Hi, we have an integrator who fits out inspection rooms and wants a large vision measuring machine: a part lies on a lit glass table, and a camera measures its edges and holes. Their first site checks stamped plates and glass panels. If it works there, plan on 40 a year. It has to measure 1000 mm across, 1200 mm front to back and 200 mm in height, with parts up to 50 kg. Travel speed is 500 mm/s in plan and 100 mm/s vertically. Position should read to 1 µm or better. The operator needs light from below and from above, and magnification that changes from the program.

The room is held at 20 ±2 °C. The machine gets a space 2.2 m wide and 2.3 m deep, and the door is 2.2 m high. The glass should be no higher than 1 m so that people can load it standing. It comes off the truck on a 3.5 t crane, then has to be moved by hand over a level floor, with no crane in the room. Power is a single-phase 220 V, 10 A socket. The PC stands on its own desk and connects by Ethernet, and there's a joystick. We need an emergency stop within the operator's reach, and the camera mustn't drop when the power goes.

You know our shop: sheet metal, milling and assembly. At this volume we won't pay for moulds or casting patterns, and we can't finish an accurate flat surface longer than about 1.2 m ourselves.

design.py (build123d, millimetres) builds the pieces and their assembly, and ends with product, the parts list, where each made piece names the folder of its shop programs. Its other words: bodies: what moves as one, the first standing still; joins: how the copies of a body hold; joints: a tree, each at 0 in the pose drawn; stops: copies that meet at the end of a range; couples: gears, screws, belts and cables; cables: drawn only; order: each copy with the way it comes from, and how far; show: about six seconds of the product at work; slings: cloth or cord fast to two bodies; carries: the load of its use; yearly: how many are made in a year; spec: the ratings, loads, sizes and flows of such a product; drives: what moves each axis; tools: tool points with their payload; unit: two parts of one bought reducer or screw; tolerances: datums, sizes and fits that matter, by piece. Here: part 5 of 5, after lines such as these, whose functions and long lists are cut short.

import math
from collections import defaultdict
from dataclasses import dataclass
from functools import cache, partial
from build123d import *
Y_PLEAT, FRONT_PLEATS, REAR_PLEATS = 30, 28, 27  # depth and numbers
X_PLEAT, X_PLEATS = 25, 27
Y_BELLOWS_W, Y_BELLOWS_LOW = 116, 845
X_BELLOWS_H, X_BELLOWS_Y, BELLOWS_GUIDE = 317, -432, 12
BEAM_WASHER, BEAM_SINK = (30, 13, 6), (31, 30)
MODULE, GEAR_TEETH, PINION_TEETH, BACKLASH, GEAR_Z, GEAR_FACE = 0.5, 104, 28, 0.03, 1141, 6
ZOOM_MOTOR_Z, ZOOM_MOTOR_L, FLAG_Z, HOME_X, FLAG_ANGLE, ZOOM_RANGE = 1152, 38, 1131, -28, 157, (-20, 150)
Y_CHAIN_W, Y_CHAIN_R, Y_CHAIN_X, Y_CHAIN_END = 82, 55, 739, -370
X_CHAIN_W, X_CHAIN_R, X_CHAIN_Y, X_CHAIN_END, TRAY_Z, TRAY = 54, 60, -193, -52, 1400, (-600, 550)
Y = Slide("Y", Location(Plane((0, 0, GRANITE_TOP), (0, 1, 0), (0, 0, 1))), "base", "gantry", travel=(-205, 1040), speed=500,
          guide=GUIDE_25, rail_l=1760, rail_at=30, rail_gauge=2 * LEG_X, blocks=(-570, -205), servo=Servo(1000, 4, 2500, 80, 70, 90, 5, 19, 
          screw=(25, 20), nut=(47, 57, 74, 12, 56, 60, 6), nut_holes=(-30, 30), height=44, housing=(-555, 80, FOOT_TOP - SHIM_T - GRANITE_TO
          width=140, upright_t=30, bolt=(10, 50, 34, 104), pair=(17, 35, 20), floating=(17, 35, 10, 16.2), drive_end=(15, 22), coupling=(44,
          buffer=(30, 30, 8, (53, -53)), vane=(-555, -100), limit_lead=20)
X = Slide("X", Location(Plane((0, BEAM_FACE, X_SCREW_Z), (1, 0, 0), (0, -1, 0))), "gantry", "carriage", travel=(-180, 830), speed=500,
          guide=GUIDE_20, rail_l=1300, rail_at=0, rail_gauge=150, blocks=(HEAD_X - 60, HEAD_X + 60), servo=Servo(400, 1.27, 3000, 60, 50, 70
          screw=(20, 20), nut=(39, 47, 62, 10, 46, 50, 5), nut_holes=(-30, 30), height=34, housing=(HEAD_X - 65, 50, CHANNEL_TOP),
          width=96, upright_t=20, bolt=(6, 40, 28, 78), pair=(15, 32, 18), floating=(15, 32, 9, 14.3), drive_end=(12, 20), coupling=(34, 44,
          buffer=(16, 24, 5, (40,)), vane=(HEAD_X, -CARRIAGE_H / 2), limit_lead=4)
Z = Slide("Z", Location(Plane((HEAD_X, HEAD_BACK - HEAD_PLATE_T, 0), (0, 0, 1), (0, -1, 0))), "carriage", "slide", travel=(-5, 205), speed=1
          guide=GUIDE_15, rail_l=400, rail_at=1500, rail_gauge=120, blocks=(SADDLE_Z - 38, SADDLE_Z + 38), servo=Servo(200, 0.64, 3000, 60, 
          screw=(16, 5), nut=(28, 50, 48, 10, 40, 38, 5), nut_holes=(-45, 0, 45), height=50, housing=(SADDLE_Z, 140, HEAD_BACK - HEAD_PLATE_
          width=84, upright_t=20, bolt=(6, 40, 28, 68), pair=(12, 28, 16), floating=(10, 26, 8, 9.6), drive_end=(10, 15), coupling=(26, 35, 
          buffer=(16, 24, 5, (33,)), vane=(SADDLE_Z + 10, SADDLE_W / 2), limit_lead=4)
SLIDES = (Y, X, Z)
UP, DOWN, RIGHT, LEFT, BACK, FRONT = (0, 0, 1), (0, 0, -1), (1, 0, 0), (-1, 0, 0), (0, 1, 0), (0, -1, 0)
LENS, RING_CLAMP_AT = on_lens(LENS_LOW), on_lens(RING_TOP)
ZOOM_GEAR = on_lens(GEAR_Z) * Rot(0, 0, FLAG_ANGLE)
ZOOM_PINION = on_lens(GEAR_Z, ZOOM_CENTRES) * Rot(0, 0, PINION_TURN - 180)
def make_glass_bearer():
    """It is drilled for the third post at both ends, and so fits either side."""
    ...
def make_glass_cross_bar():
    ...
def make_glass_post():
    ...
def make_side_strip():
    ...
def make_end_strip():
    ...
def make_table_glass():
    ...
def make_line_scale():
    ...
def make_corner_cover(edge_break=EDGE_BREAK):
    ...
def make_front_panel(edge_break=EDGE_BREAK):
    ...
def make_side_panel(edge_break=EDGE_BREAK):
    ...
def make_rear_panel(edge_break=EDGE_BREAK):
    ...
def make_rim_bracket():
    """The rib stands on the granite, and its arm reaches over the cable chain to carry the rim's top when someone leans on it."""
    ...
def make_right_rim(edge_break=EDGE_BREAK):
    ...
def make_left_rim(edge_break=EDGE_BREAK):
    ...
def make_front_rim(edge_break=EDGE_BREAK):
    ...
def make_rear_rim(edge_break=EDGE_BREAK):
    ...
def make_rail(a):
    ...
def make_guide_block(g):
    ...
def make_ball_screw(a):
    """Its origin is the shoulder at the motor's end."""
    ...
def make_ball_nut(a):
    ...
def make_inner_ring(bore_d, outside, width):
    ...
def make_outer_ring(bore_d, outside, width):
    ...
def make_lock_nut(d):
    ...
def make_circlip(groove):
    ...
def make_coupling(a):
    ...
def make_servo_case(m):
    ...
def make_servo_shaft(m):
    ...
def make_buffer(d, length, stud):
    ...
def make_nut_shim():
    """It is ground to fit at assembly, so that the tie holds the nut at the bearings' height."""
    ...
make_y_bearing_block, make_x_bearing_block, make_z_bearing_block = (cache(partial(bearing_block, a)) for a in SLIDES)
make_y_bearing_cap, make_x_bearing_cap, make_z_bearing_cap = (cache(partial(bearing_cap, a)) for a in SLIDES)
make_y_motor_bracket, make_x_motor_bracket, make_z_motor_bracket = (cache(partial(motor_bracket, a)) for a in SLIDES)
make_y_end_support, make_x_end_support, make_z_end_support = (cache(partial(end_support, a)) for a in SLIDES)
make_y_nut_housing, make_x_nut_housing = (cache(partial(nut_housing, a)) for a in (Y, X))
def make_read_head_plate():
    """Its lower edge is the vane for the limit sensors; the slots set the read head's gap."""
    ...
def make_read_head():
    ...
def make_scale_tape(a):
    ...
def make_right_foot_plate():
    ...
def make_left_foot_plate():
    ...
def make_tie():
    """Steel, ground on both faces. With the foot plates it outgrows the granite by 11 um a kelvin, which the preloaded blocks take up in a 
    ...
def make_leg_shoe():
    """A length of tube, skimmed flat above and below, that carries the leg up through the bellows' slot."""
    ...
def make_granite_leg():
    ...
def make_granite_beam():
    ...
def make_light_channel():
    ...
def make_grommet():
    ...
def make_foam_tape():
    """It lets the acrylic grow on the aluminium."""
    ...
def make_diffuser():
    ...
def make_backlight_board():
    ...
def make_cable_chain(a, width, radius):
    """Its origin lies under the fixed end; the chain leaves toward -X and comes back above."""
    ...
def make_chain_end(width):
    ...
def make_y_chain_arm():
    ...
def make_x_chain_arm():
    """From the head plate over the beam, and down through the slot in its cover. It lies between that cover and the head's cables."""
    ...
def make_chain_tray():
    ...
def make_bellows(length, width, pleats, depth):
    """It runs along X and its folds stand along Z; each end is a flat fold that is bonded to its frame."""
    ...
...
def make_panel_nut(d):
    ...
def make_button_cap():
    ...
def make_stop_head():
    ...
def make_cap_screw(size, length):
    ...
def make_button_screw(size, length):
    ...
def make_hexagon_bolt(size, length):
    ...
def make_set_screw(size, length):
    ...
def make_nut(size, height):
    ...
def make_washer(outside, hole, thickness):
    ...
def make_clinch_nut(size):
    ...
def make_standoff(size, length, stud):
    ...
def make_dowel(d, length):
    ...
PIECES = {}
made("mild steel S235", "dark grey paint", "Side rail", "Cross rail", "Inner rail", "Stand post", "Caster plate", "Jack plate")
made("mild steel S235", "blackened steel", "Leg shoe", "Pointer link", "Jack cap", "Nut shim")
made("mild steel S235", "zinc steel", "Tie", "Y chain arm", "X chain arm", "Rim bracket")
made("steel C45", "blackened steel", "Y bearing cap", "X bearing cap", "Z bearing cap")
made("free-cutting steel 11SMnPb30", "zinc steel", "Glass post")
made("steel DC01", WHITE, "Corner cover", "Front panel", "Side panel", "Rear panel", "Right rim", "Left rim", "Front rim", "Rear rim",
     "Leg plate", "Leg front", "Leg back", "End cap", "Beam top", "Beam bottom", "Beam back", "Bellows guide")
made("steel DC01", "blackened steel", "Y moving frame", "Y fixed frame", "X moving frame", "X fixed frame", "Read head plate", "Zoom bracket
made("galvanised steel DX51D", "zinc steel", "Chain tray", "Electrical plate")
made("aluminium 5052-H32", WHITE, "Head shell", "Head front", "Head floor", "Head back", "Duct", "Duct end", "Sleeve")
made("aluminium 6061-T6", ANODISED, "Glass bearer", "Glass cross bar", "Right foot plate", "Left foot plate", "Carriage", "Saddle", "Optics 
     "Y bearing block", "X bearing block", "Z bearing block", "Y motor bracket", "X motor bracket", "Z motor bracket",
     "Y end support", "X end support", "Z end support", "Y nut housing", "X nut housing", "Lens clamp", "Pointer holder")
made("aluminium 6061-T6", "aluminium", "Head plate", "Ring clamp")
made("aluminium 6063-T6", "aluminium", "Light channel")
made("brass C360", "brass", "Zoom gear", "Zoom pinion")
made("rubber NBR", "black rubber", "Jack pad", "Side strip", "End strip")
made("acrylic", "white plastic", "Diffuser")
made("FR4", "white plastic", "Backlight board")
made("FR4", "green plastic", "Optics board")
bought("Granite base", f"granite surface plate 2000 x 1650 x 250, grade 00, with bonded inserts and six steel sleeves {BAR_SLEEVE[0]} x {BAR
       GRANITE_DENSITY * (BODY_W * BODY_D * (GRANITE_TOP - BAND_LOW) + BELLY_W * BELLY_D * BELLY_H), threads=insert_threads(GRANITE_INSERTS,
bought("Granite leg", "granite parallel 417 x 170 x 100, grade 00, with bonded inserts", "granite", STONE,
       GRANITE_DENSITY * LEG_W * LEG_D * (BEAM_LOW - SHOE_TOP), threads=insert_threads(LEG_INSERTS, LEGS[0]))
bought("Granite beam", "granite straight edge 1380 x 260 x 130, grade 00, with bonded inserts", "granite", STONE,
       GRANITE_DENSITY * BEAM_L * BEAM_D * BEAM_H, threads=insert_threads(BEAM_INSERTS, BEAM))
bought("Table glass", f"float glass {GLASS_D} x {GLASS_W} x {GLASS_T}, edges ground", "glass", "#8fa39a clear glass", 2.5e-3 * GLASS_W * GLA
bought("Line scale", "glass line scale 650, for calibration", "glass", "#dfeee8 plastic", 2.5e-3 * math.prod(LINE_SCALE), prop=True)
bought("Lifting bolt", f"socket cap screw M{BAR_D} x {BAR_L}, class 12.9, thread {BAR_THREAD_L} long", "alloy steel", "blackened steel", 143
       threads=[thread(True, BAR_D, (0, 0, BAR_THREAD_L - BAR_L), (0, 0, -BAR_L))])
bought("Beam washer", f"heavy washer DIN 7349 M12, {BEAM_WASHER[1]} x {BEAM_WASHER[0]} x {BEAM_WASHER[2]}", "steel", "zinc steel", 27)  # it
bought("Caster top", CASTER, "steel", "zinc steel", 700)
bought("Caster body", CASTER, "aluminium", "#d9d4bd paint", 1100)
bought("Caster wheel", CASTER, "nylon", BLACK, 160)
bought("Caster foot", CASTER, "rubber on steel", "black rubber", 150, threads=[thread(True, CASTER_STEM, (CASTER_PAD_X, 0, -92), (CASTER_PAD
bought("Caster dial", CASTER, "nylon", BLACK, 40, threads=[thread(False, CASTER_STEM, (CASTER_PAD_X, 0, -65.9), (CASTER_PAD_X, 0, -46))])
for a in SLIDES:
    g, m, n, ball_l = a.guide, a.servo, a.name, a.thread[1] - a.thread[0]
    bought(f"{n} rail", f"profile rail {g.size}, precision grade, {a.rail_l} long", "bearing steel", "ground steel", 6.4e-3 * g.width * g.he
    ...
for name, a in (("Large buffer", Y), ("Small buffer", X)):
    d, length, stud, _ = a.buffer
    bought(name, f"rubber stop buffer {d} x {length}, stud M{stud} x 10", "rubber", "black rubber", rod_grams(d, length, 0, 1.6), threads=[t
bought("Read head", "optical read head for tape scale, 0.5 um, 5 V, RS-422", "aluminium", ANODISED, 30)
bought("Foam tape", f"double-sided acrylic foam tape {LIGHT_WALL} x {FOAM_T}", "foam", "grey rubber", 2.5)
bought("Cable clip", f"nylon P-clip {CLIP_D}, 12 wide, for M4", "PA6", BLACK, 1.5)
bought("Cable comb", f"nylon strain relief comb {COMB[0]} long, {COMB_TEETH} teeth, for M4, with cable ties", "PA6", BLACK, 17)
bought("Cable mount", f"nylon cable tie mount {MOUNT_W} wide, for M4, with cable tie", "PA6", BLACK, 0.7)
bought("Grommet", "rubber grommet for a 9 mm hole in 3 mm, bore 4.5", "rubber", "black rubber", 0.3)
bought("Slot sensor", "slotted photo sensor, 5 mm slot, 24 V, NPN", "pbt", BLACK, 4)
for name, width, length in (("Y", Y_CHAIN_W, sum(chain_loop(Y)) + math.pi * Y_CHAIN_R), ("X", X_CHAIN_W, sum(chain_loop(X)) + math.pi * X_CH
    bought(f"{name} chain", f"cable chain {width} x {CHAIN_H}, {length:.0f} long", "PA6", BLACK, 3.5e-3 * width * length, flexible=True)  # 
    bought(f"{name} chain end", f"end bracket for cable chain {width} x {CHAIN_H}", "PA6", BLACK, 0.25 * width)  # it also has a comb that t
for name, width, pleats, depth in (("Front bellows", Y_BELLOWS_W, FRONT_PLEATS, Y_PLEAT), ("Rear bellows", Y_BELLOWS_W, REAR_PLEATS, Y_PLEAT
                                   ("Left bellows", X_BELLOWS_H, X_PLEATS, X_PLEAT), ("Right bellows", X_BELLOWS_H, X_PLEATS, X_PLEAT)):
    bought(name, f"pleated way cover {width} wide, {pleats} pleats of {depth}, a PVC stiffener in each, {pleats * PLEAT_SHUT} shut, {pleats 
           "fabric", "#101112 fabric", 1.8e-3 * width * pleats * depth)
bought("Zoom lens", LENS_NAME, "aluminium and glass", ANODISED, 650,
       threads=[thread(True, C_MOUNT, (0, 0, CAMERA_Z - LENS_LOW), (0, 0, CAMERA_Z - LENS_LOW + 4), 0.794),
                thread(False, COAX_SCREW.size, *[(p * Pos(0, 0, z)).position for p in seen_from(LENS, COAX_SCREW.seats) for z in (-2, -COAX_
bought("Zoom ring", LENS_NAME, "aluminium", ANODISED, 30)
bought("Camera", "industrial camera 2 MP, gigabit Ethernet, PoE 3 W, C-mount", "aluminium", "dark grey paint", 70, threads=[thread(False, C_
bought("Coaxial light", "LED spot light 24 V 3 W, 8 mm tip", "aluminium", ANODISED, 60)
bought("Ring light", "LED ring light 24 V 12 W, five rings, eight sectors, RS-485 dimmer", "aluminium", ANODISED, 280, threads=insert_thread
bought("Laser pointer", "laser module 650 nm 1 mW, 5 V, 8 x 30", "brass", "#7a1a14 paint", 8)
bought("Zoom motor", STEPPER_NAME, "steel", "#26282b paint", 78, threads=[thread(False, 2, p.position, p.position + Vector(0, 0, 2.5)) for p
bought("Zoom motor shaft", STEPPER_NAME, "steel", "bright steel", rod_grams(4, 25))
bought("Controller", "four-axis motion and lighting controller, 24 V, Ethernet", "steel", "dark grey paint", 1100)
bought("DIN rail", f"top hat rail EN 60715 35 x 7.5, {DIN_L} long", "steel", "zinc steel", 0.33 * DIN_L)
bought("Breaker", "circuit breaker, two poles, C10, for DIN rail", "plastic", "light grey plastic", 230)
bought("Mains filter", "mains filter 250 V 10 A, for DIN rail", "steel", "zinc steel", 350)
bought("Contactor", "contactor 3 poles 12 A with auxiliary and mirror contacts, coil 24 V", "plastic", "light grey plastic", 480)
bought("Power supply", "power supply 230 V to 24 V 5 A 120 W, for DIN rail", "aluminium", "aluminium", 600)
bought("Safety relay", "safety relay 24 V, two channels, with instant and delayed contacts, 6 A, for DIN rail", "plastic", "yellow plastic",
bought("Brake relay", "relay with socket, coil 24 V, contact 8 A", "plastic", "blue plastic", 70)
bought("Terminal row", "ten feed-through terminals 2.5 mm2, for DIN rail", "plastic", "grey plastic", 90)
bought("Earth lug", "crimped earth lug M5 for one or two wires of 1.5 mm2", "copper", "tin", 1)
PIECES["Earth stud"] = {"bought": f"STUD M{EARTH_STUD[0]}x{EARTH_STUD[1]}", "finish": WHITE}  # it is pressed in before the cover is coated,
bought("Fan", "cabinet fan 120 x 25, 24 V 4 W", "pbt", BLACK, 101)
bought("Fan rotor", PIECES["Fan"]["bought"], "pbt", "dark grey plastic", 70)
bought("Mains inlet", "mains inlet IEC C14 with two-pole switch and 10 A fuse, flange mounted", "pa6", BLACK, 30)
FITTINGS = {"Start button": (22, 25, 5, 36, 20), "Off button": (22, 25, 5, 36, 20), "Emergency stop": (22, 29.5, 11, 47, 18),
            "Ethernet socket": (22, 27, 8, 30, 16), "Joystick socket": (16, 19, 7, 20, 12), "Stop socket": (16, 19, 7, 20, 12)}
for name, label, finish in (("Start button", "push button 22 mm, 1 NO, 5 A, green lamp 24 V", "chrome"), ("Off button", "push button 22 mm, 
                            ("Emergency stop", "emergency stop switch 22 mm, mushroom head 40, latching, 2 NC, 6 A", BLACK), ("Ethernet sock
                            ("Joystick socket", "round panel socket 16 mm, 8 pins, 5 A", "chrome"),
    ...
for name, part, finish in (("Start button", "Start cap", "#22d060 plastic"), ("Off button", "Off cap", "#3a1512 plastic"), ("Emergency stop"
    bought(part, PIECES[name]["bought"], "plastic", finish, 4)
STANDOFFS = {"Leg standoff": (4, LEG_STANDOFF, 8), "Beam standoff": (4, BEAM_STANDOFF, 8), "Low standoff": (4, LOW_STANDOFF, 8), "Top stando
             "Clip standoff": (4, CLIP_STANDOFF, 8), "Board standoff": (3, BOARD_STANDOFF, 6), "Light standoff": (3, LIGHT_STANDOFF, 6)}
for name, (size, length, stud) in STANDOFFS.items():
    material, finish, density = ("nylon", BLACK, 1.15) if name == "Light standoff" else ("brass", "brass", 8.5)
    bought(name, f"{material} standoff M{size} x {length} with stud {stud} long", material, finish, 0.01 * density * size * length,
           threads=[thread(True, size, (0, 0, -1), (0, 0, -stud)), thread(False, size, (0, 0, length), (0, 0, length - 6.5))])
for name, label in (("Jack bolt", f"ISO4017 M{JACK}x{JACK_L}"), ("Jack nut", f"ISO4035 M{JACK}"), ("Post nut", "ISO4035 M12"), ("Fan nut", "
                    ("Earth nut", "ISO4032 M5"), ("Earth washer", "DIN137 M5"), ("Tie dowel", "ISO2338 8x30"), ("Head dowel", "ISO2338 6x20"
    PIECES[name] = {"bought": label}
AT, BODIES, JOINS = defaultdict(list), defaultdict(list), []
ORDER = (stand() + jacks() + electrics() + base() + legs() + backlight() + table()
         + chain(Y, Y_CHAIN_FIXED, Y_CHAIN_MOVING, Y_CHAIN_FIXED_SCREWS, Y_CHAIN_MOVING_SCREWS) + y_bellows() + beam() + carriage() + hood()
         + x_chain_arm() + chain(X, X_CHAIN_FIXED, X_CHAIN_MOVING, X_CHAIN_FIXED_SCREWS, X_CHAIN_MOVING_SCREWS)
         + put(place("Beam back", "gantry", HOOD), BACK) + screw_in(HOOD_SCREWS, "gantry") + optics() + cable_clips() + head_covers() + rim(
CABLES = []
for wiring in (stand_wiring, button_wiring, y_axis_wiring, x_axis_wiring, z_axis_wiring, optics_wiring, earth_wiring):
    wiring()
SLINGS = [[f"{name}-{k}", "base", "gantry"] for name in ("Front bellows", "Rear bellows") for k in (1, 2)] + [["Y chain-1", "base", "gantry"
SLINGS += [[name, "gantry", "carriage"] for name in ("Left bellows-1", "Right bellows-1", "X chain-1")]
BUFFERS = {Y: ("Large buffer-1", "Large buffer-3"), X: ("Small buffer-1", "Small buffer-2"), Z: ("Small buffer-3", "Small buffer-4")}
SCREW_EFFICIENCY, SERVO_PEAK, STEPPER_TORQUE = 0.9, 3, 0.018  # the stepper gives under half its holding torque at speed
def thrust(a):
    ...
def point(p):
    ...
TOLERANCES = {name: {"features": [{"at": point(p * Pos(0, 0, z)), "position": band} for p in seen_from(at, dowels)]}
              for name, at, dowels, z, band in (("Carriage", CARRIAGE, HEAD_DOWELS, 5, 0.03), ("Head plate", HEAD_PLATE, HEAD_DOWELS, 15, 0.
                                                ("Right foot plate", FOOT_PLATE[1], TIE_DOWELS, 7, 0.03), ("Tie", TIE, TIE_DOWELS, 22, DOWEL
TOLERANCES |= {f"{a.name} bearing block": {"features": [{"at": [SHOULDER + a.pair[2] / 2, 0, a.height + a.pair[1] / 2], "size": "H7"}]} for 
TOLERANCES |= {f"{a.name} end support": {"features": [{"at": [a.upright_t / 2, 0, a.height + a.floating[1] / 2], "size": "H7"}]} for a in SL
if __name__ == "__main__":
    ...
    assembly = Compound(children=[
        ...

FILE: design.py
        *[p * make_y_bearing_block() for p in AT["Y bearing block"]],  # Y bearing block
        *[p * make_lock_nut(Y.pair[0]) for p in AT["Y lock nut"]],  # Y lock nut
        *[p * make_y_bearing_cap() for p in AT["Y bearing cap"]],  # Y bearing cap
        *[p * make_inner_ring(*Y.floating[:3]) for p in AT["Y bearing inner ring"]],  # Y bearing inner ring
        *[p * make_outer_ring(*Y.floating[:3]) for p in AT["Y bearing outer ring"]],  # Y bearing outer ring
        *[p * make_circlip(Y.floating[3]) for p in AT["Y circlip"]],  # Y circlip

        *[p * make_y_end_support() for p in AT["Y end support"]],  # Y end support
        *[p * make_coupling(Y) for p in AT["Y coupling"]],  # Y coupling
        *[p * make_servo_shaft(Y.servo) for p in AT["Y motor shaft"]],  # Y motor shaft
        *[p * make_y_motor_bracket() for p in AT["Y motor bracket"]],  # Y motor bracket
        *[p * make_servo_case(Y.servo) for p in AT["Y motor"]],  # Y motor
        *[p * make_granite_leg() for p in AT["Granite leg"]],  # Granite leg
        *[p * make_leg_shoe() for p in AT["Leg shoe"]],  # Leg shoe
        *[p * make_right_foot_plate() for p in AT["Right foot plate"]],  # Right foot plate
        *[p * make_y_chain_arm() for p in AT["Y chain arm"]],  # Y chain arm
        *[p * make_cable_comb() for p in AT["Cable comb"]],  # Cable comb
        *[p * make_cable_mount() for p in AT["Cable mount"]],  # Cable mount
        *[p * make_read_head_plate() for p in AT["Read head plate"]],  # Read head plate
        *[p * make_clinch_nut(3) for p in AT["Clinch nut M3"]],  # Clinch nut M3
        *[p * make_read_head() for p in AT["Read head"]],  # Read head
        *[p * make_left_foot_plate() for p in AT["Left foot plate"]],  # Left foot plate
        *[p * make_dowel(8, 30) for p in AT["Tie dowel"]],  # Tie dowel
        *[p * make_nut_shim() for p in AT["Nut shim"]],  # Nut shim
        *[p * make_tie() for p in AT["Tie"]],  # Tie
        *[p * make_standoff(*STANDOFFS["Light standoff"]) for p in AT["Light standoff"]],  # Light standoff
        *[p * make_light_channel() for p in AT["Light channel"]],  # Light channel
        *[p * make_diffuser() for p in AT["Diffuser"]],  # Diffuser
        *[p * make_foam_tape() for p in AT["Foam tape"]],  # Foam tape
        *[p * make_backlight_board() for p in AT["Backlight board"]],  # Backlight board
        *[p * make_grommet() for p in AT["Grommet"]],  # Grommet
        *[p * make_nut(12, 6) for p in AT["Post nut"]],  # Post nut
        *[p * make_glass_post() for p in AT["Glass post"]],  # Glass post
        *[p * make_glass_bearer() for p in AT["Glass bearer"]],  # Glass bearer
        *[p * make_glass_cross_bar() for p in AT["Glass cross bar"]],  # Glass cross bar
        *[p * make_side_strip() for p in AT["Side strip"]],  # Side strip
        *[p * make_end_strip() for p in AT["End strip"]],  # End strip
        *[p * make_chain_end(Y_CHAIN_W) for p in AT["Y chain end"]],  # Y chain end
        *[p * make_cable_chain(Y, Y_CHAIN_W, Y_CHAIN_R) for p in AT["Y chain"]],  # Y chain
        *[p * make_y_moving_frame() for p in AT["Y moving frame"]],  # Y moving frame
        *[p * make_y_fixed_frame() for p in AT["Y fixed frame"]],  # Y fixed frame
        *[p * make_bellows(Y_BELLOWS_L["front"], Y_BELLOWS_W, FRONT_PLEATS, Y_PLEAT) for p in AT["Front bellows"]],  # Front bellows
        *[p * make_bellows(Y_BELLOWS_L["rear"], Y_BELLOWS_W, REAR_PLEATS, Y_PLEAT) for p in AT["Rear bellows"]],  # Rear bellows
        *[p * make_granite_beam() for p in AT["Granite beam"]],  # Granite beam
        *[p * make_washer(*BEAM_WASHER) for p in AT["Beam washer"]],  # Beam washer
        *[p * make_rail(X) for p in AT["X rail"]],  # X rail
        *[p * make_guide_block(X.guide) for p in AT["X block"]],  # X block
        *[p * make_scale_tape(X) for p in AT["X scale"]],  # X scale
        *[p * make_ball_screw(X) for p in AT["X ball screw"]],  # X ball screw
        *[p * make_ball_nut(X) for p in AT["X ball nut"]],  # X ball nut
        *[p * make_x_nut_housing() for p in AT["X nut housing"]],  # X nut housing
        *[p * make_buffer(*X.buffer[:3]) for p in AT["Small buffer"]],  # Small buffer
        *[p * make_inner_ring(*X.pair) for p in AT["X pair inner ring"]],  # X pair inner ring
        *[p * make_outer_ring(*X.pair) for p in AT["X pair outer ring"]],  # X pair outer ring
        *[p * make_x_bearing_block() for p in AT["X bearing block"]],  # X bearing block
        *[p * make_lock_nut(X.pair[0]) for p in AT["X lock nut"]],  # X lock nut
        *[p * make_x_bearing_cap() for p in AT["X bearing cap"]],  # X bearing cap
        *[p * make_inner_ring(*X.floating[:3]) for p in AT["X bearing inner ring"]],  # X bearing inner ring
        *[p * make_outer_ring(*X.floating[:3]) for p in AT["X bearing outer ring"]],  # X bearing outer ring
        *[p * make_circlip(X.floating[3]) for p in AT["X circlip"]],  # X circlip
        *[p * make_x_end_support() for p in AT["X end support"]],  # X end support
        *[p * make_coupling(X) for p in AT["X coupling"]],  # X coupling
        *[p * make_servo_shaft(X.servo) for p in AT["X motor shaft"]],  # X motor shaft
        *[p * make_x_motor_bracket() for p in AT["X motor bracket"]],  # X motor bracket
        *[p * make_servo_case(X.servo) for p in AT["X motor"]],  # X motor
        *[p * make_standoff(*STANDOFFS["Beam standoff"]) for p in AT["Beam standoff"]],  # Beam standoff
        *[p * make_standoff(*STANDOFFS["Low standoff"]) for p in AT["Low standoff"]],  # Low standoff
        *[p * make_standoff(*STANDOFFS["Top standoff"]) for p in AT["Top standoff"]],  # Top standoff
        *[p * make_chain_tray() for p in AT["Chain tray"]],  # Chain tray
        *[p * make_dowel(6, 20) for p in AT["Head dowel"]],  # Head dowel
        *[p * make_carriage() for p in AT["Carriage"]],  # Carriage
        *[p * make_x_moving_frame() for p in AT["X moving frame"]],  # X moving frame
        *[p * make_end_cap() for p in AT["End cap"]],  # End cap
        *[p * make_x_fixed_frame() for p in AT["X fixed frame"]],  # X fixed frame
        *[p * make_bellows(X_BELLOWS_L[1], X_BELLOWS_H, X_PLEATS, X_PLEAT) for p in AT["Right bellows"]],  # Right bellows
        *[p * make_bellows(X_BELLOWS_L[-1], X_BELLOWS_H, X_PLEATS, X_PLEAT) for p in AT["Left bellows"]],  # Left bellows
        *[p * make_beam_bottom() for p in AT["Beam bottom"]],  # Beam bottom
        *[p * make_beam_top() for p in AT["Beam top"]],  # Beam top
        *[p * make_bellows_guide() for p in AT["Bellows guide"]],  # Bellows guide
        *[p * make_standoff(*STANDOFFS["Leg standoff"]) for p in AT["Leg standoff"]],  # Leg standoff
        *[p * make_leg_plate() for p in AT["Leg plate"]],  # Leg plate
        *[p * make_leg_front() for p in AT["Leg front"]],  # Leg front
        *[p * make_leg_back() for p in AT["Leg back"]],  # Leg back
        *[p * make_head_plate() for p in AT["Head plate"]],  # Head plate
        *[p * make_rail(Z) for p in AT["Z rail"]],  # Z rail
        *[p * make_guide_block(Z.guide) for p in AT["Z block"]],  # Z block
        *[p * make_scale_tape(Z) for p in AT["Z scale"]],  # Z scale
        *[p * make_ball_screw(Z) for p in AT["Z ball screw"]],  # Z ball screw
        *[p * make_ball_nut(Z) for p in AT["Z ball nut"]],  # Z ball nut
        *[p * make_saddle() for p in AT["Saddle"]],  # Saddle
        *[p * make_inner_ring(*Z.pair) for p in AT["Z pair inner ring"]],  # Z pair inner ring
        *[p * make_outer_ring(*Z.pair) for p in AT["Z pair outer ring"]],  # Z pair outer ring
        *[p * make_z_bearing_block() for p in AT["Z bearing block"]],  # Z bearing block
        *[p * make_lock_nut(Z.pair[0]) for p in AT["Z lock nut"]],  # Z lock nut
        *[p * make_z_bearing_cap() for p in AT["Z bearing cap"]],  # Z bearing cap
        *[p * make_inner_ring(*Z.floating[:3]) for p in AT["Z bearing inner ring"]],  # Z bearing inner ring
        *[p * make_outer_ring(*Z.floating[:3]) for p in AT["Z bearing outer ring"]],  # Z bearing outer ring
        *[p * make_circlip(Z.floating[3]) for p in AT["Z circlip"]],  # Z circlip
        *[p * make_z_end_support() for p in AT["Z end support"]],  # Z end support
        *[p * make_coupling(Z) for p in AT["Z coupling"]],  # Z coupling
        *[p * make_servo_shaft(Z.servo) for p in AT["Z motor shaft"]],  # Z motor shaft
        *[p * make_z_motor_bracket() for p in AT["Z motor bracket"]],  # Z motor bracket
        *[p * make_servo_case(Z.servo) for p in AT["Z motor"]],  # Z motor
        *[p * make_x_chain_arm() for p in AT["X chain arm"]],  # X chain arm
        *[p * make_chain_end(X_CHAIN_W) for p in AT["X chain end"]],  # X chain end
        *[p * make_cable_chain(X, X_CHAIN_W, X_CHAIN_R) for p in AT["X chain"]],  # X chain
        *[p * make_beam_back() for p in AT["Beam back"]],  # Beam back
        *[p * make_zoom_lens() for p in AT["Zoom lens"]],  # Zoom lens
        *[p * make_zoom_ring() for p in AT["Zoom ring"]],  # Zoom ring
        *[p * make_lens_clamp() for p in AT["Lens clamp"]],  # Lens clamp
        *[p * make_ring_clamp() for p in AT["Ring clamp"]],  # Ring clamp
        *[p * make_zoom_gear() for p in AT["Zoom gear"]],  # Zoom gear
        *[p * make_camera() for p in AT["Camera"]],  # Camera
        *[p * make_coax_light() for p in AT["Coaxial light"]],  # Coaxial light
        *[p * make_ring_light() for p in AT["Ring light"]],  # Ring light
        *[p * make_pointer_link() for p in AT["Pointer link"]],  # Pointer link
        *[p * make_pointer_holder() for p in AT["Pointer holder"]],  # Pointer holder
        *[p * make_laser_pointer() for p in AT["Laser pointer"]],  # Laser pointer
        *[p * make_optics_plate() for p in AT["Optics plate"]],  # Optics plate
        *[p * make_zoom_bracket() for p in AT["Zoom bracket"]],  # Zoom bracket
        *[p * make_stepper_case() for p in AT["Zoom motor"]],  # Zoom motor
        *[p * make_stepper_shaft() for p in AT["Zoom motor shaft"]],  # Zoom motor shaft
        *[p * make_zoom_pinion() for p in AT["Zoom pinion"]],  # Zoom pinion
        *[p * make_standoff(*STANDOFFS["Board standoff"]) for p in AT["Board standoff"]],  # Board standoff
        *[p * make_optics_board() for p in AT["Optics board"]],  # Optics board
        *[p * make_cable_clip() for p in AT["Cable clip"]],  # Cable clip
        *[p * make_standoff(*STANDOFFS["Clip standoff"]) for p in AT["Clip standoff"]],  # Clip standoff
        *[p * make_head_shell() for p in AT["Head shell"]],  # Head shell
        *[p * make_head_front() for p in AT["Head front"]],  # Head front
        *[p * make_head_floor() for p in AT["Head floor"]],  # Head floor
        *[p * make_duct() for p in AT["Duct"]],  # Duct
        *[p * make_duct_end() for p in AT["Duct end"]],  # Duct end
        *[p * make_sleeve() for p in AT["Sleeve"]],  # Sleeve
        *[p * make_head_back() for p in AT["Head back"]],  # Head back
        *[p * make_rim_bracket() for p in AT["Rim bracket"]],  # Rim bracket
        *[p * make_front_rim() for p in AT["Front rim"]],  # Front rim
        *[p * make_panel_fitting(*FITTINGS["Start button"]) for p in AT["Start button"]],  # Start button
        *[p * make_button_cap() for p in AT["Start cap"]],  # Start cap
        *[p * make_panel_nut(FITTINGS["Start button"][0]) for p in AT["Start button nut"]],  # Start button nut
        *[p * make_panel_fitting(*FITTINGS["Off button"]) for p in AT["Off button"]],  # Off button
        *[p * make_button_cap() for p in AT["Off cap"]],  # Off cap
        *[p * make_panel_nut(FITTINGS["Off button"][0]) for p in AT["Off button nut"]],  # Off button nut
        *[p * make_right_rim() for p in AT["Right rim"]],  # Right rim
        *[p * make_panel_fitting(*FITTINGS["Emergency stop"]) for p in AT["Emergency stop"]],  # Emergency stop
        *[p * make_stop_head() for p in AT["Emergency stop head"]],  # Emergency stop head
        *[p * make_panel_nut(FITTINGS["Emergency stop"][0]) for p in AT["Emergency stop nut"]],  # Emergency stop nut
        *[p * make_left_rim() for p in AT["Left rim"]],  # Left rim
        *[p * make_rear_rim() for p in AT["Rear rim"]],  # Rear rim
        *[p * make_rear_panel() for p in AT["Rear panel"]],  # Rear panel
        *[p * make_fan_frame() for p in AT["Fan"]],  # Fan
        *[p * make_fan_rotor() for p in AT["Fan rotor"]],  # Fan rotor
        *[p * make_nut(4, 3.2) for p in AT["Fan nut"]],  # Fan nut
        *[p * make_mains_inlet() for p in AT["Mains inlet"]],  # Mains inlet
        *[p * make_nut(3, 2.4) for p in AT["Inlet nut"]],  # Inlet nut
        *[p * make_nut(5, 4.7) for p in AT["Earth nut"]],  # Earth nut
        *[p * make_panel_fitting(*FITTINGS["Joystick socket"]) for p in AT["Joystick socket"]],  # Joystick socket
        *[p * make_panel_nut(FITTINGS["Joystick socket"][0]) for p in AT["Joystick socket nut"]],  # Joystick socket nut
        *[p * make_panel_fitting(*FITTINGS["Stop socket"]) for p in AT["Stop socket"]],  # Stop socket
        *[p * make_panel_nut(FITTINGS["Stop socket"][0]) for p in AT["Stop socket nut"]],  # Stop socket nut
        *[p * make_panel_fitting(*FITTINGS["Ethernet socket"]) for p in AT["Ethernet socket"]],  # Ethernet socket
        *[p * make_panel_nut(FITTINGS["Ethernet socket"][0]) for p in AT["Ethernet socket nut"]],  # Ethernet socket nut
        *[p * make_front_panel() for p in AT["Front panel"]],  # Front panel
        *[p * make_side_panel() for p in AT["Side panel"]],  # Side panel
        *[p * make_corner_cover() for p in AT["Corner cover"]],  # Corner cover
        *[p * make_table_glass() for p in AT["Table glass"]],  # Table glass
        *[p * make_line_scale() for p in AT["Line scale"]],  # Line scale
        *[p * make_button_screw(3, 6) for p in AT["Button screw M3x6, thread lock"]],  # Button screw M3x6, thread lock
        *[p * make_button_screw(3, 10) for p in AT["Button screw M3x10, thread lock"]],  # Button screw M3x10, thread lock
        *[p * make_button_screw(4, 6) for p in AT["Button screw M4x6, thread lock"]],  # Button screw M4x6, thread lock
        *[p * make_button_screw(4, 8) for p in AT["Button screw M4x8, thread lock"]],  # Button screw M4x8, thread lock
        *[p * make_button_screw(4, 30) for p in AT["Button screw M4x30, thread lock"]],  # Button screw M4x30, thread lock
        *[p * make_button_screw(5, 10) for p in AT["Button screw M5x10, thread lock"]],  # Button screw M5x10, thread lock
        *[p * make_cap_screw(2, 4) for p in AT["Cap screw M2x4"]],  # Cap screw M2x4
        *[p * make_cap_screw(3, 10) for p in AT["Cap screw M3x10"]],  # Cap screw M3x10
        *[p * make_cap_screw(3, 16) for p in AT["Cap screw M3x16"]],  # Cap screw M3x16
        *[p * make_cap_screw(3, 20) for p in AT["Cap screw M3x20"]],  # Cap screw M3x20
        *[p * make_cap_screw(4, 10) for p in AT["Cap screw M4x10, thread lock"]],  # Cap screw M4x10, thread lock
        *[p * make_cap_screw(4, 12) for p in AT["Cap screw M4x12"]],  # Cap screw M4x12
        *[p * make_cap_screw(4, 16) for p in AT["Cap screw M4x16"]],  # Cap screw M4x16
        *[p * make_cap_screw(4, 20) for p in AT["Cap screw M4x20"]],  # Cap screw M4x20
        *[p * make_cap_screw(4, 25) for p in AT["Cap screw M4x25"]],  # Cap screw M4x25
        *[p * make_cap_screw(5, 12) for p in AT["Cap screw M5x12, thread lock"]],  # Cap screw M5x12, thread lock
        *[p * make_cap_screw(5, 16) for p in AT["Cap screw M5x16"]],  # Cap screw M5x16
        *[p * make_cap_screw(5, 20) for p in AT["Cap screw M5x20"]],  # Cap screw M5x20
        *[p * make_cap_screw(6, 16) for p in AT["Cap screw M6x16"]],  # Cap screw M6x16
        *[p * make_cap_screw(6, 20) for p in AT["Cap screw M6x20"]],  # Cap screw M6x20
        *[p * make_cap_screw(6, 25) for p in AT["Cap screw M6x25"]],  # Cap screw M6x25
        *[p * make_cap_screw(6, 40) for p in AT["Cap screw M6x40"]],  # Cap screw M6x40
        *[p * make_cap_screw(8, 35) for p in AT["Cap screw M8x35"]],  # Cap screw M8x35
        *[p * make_cap_screw(8, 80) for p in AT["Cap screw M8x80"]],  # Cap screw M8x80
        *[p * make_cap_screw(10, 30) for p in AT["Cap screw M10x30"]],  # Cap screw M10x30
        *[p * make_cap_screw(10, 50) for p in AT["Cap screw M10x50"]],  # Cap screw M10x50
        *[p * make_cap_screw(12, 260) for p in AT["Cap screw M12x260"]],  # Cap screw M12x260
        *[p * make_hexagon_bolt(10, 16) for p in AT["Hexagon bolt M10x16"]],  # Hexagon bolt M10x16
        *[p * make_set_screw(3, 4) for p in AT["Set screw M3x4, thread lock"]],  # Set screw M3x4, thread lock
        *[p * make_set_screw(3, 20) for p in AT["Set screw M3x20, thread lock"]],  # Set screw M3x20, thread lock
    ])

product = {
    "name": "Gantry vision measuring machine",
    "yearly": 40,
    "pieces": PIECES,
    "bodies": dict(BODIES),
    "joins": JOINS,
    "joints": [*[{"name": a.name, "type": "slide", "on": a.fixed, "moves": a.moving, "at": point(a.at(a.housing[0], 0, a.height)), "axis": a.way(1, 0, 0), "range": a.travel} for a in SLIDES],
               *[{"name": f"{a.name} screw", "type": "hinge", "on": a.fixed, "moves": f"{a.name} screw", "at": point(a.at(a.thread[1], 0, a.height)), "axis": a.way(1, 0, 0)} for a in SLIDES],
               {"name": "zoom", "type": "hinge", "on": "slide", "moves": "zoom ring", "at": point(ZOOM_GEAR), "axis": UP, "range": ZOOM_RANGE},
               {"name": "zoom motor", "type": "hinge", "on": "slide", "moves": "zoom pinion", "at": point(ZOOM_PINION), "axis": UP}],
    "stops": [{"joint": a.name, "at": end, "between": [buffer, other]} for a in SLIDES for end, buffer, other in
              zip(a.travel, BUFFERS[a], (f"{a.name} end support-1", f"{a.name} bearing block-1"))],
    "couples": [*[{"follows": f"{a.name} screw", "drive": a.name, "ratio": -360 / a.screw[1], "between": [f"{a.name} ball screw-1", f"{a.name} ball nut-1"], "unit": True} for a in SLIDES],
                {"follows": "zoom motor", "drive": "zoom", "ratio": -GEAR_TEETH / PINION_TEETH, "between": ["Zoom pinion-1", "Zoom gear-1"]}],
    "drives": [*[{"joint": a.name, "by": [f"{a.name} motor-1", f"{a.name} motor shaft-1"], "rated": thrust(a), "peak": SERVO_PEAK * thrust(a), "speed": a.speed, "brake": a is Z} for a in SLIDES],
               {"joint": "zoom", "by": ["Zoom motor-1", "Zoom motor shaft-1"], "rated": round(STEPPER_TORQUE * GEAR_TEETH / PINION_TEETH, 3), "peak": 0.1, "speed": 90}],
    "tools": [{"on": "Zoom lens-1", "at": point(LENS), "payload_kg": 0.5}],  # an allowance for a touch probe
    "slings": SLINGS,
    "tolerances": TOLERANCES,
    # Supply rails
    #   220 V, 10 A: inlet with switch and fuse, breaker, filter; then the 24 V supply, and through the contactor the three drives (1.5 mm2).
    #   24 V, 5 A: supply, terminal row; then controller (2 A with lights and stepper), fans (0.3 A), Z brake (0.3 A), safety relay, contactor and brake relay (0.3 A).
    #   5 V, 1 A: from the controller to the three read heads, and from each drive to its encoder. The optics board makes the pointer's 5 V.
    #   48 V PoE: from the PC's network card to the camera.
    #   Earth (1.5 mm2): from the inlet to the electrical plate, and on to the stand, the rear panel, the four rim covers, and through the chains to the leg plates,
    #     end caps, chain tray and head plate; to each motor by its cable. The other covers are earthed by their screws, under which the coat is masked.
    # Loads and inputs
    #   Y, X, Z motor (14, 8 and 5 A at peak) and encoder: their drives, by a motor cable (0.75 mm2 for X and Z, 1.5 for Y) and an encoder cable each.
    #   Z brake: the brake relay, worked by the Z drive's brake output and fed through the contactor's auxiliary contact; two cores of the Z motor cable.
    #   Read heads and limits: the controller, a cable for each head and one for each pair of limits.
    #   Zoom stepper, home sensor, ring light, coaxial light, pointer: the controller, by the head's multicore and the optics board.
    #   Backlight: the controller's dimmer, from board to board. Fans: the terminal row.
    #   Emergency stops (2 NC each, in series: the desk's by its socket, then right and left): the safety relay's two channels, for a stop of category 1. Its instant contact tells the controller, and the drives brake at full torque;
    #     0.2 s later its delayed contacts take each drive's torque off and drop the contactor, and with it the Z brake. It restarts only if the contactor's mirror contact has shut.
    #   Start and off: the terminal row; start resets the safety relay, off opens the contactor's coil. A drive without power shorts its motor, which brakes it.
    "cables": CABLES,
    "order": ORDER,
    "show": [{"light": True, "seconds": 0.5}, {"move": {"X": 20, "zoom": 150}, "seconds": 1}, {"move": {"X": 640, "zoom": 0}, "seconds": 1.5},
             {"move": {"Z": 180, "Y": 800}, "seconds": 2}, {"move": {"X": 100, "Z": 20}, "seconds": 2}, {"move": {"X": 0, "Y": 0, "Z": 0}, "seconds": 2}],
    "carries": [{"on": ["Table glass-1"], "newtons": 500}],
    "spec": {"grams": 2_990_000,
             "volts": 220, "watts": 1280},  # with the controller's limit on acceleration
}
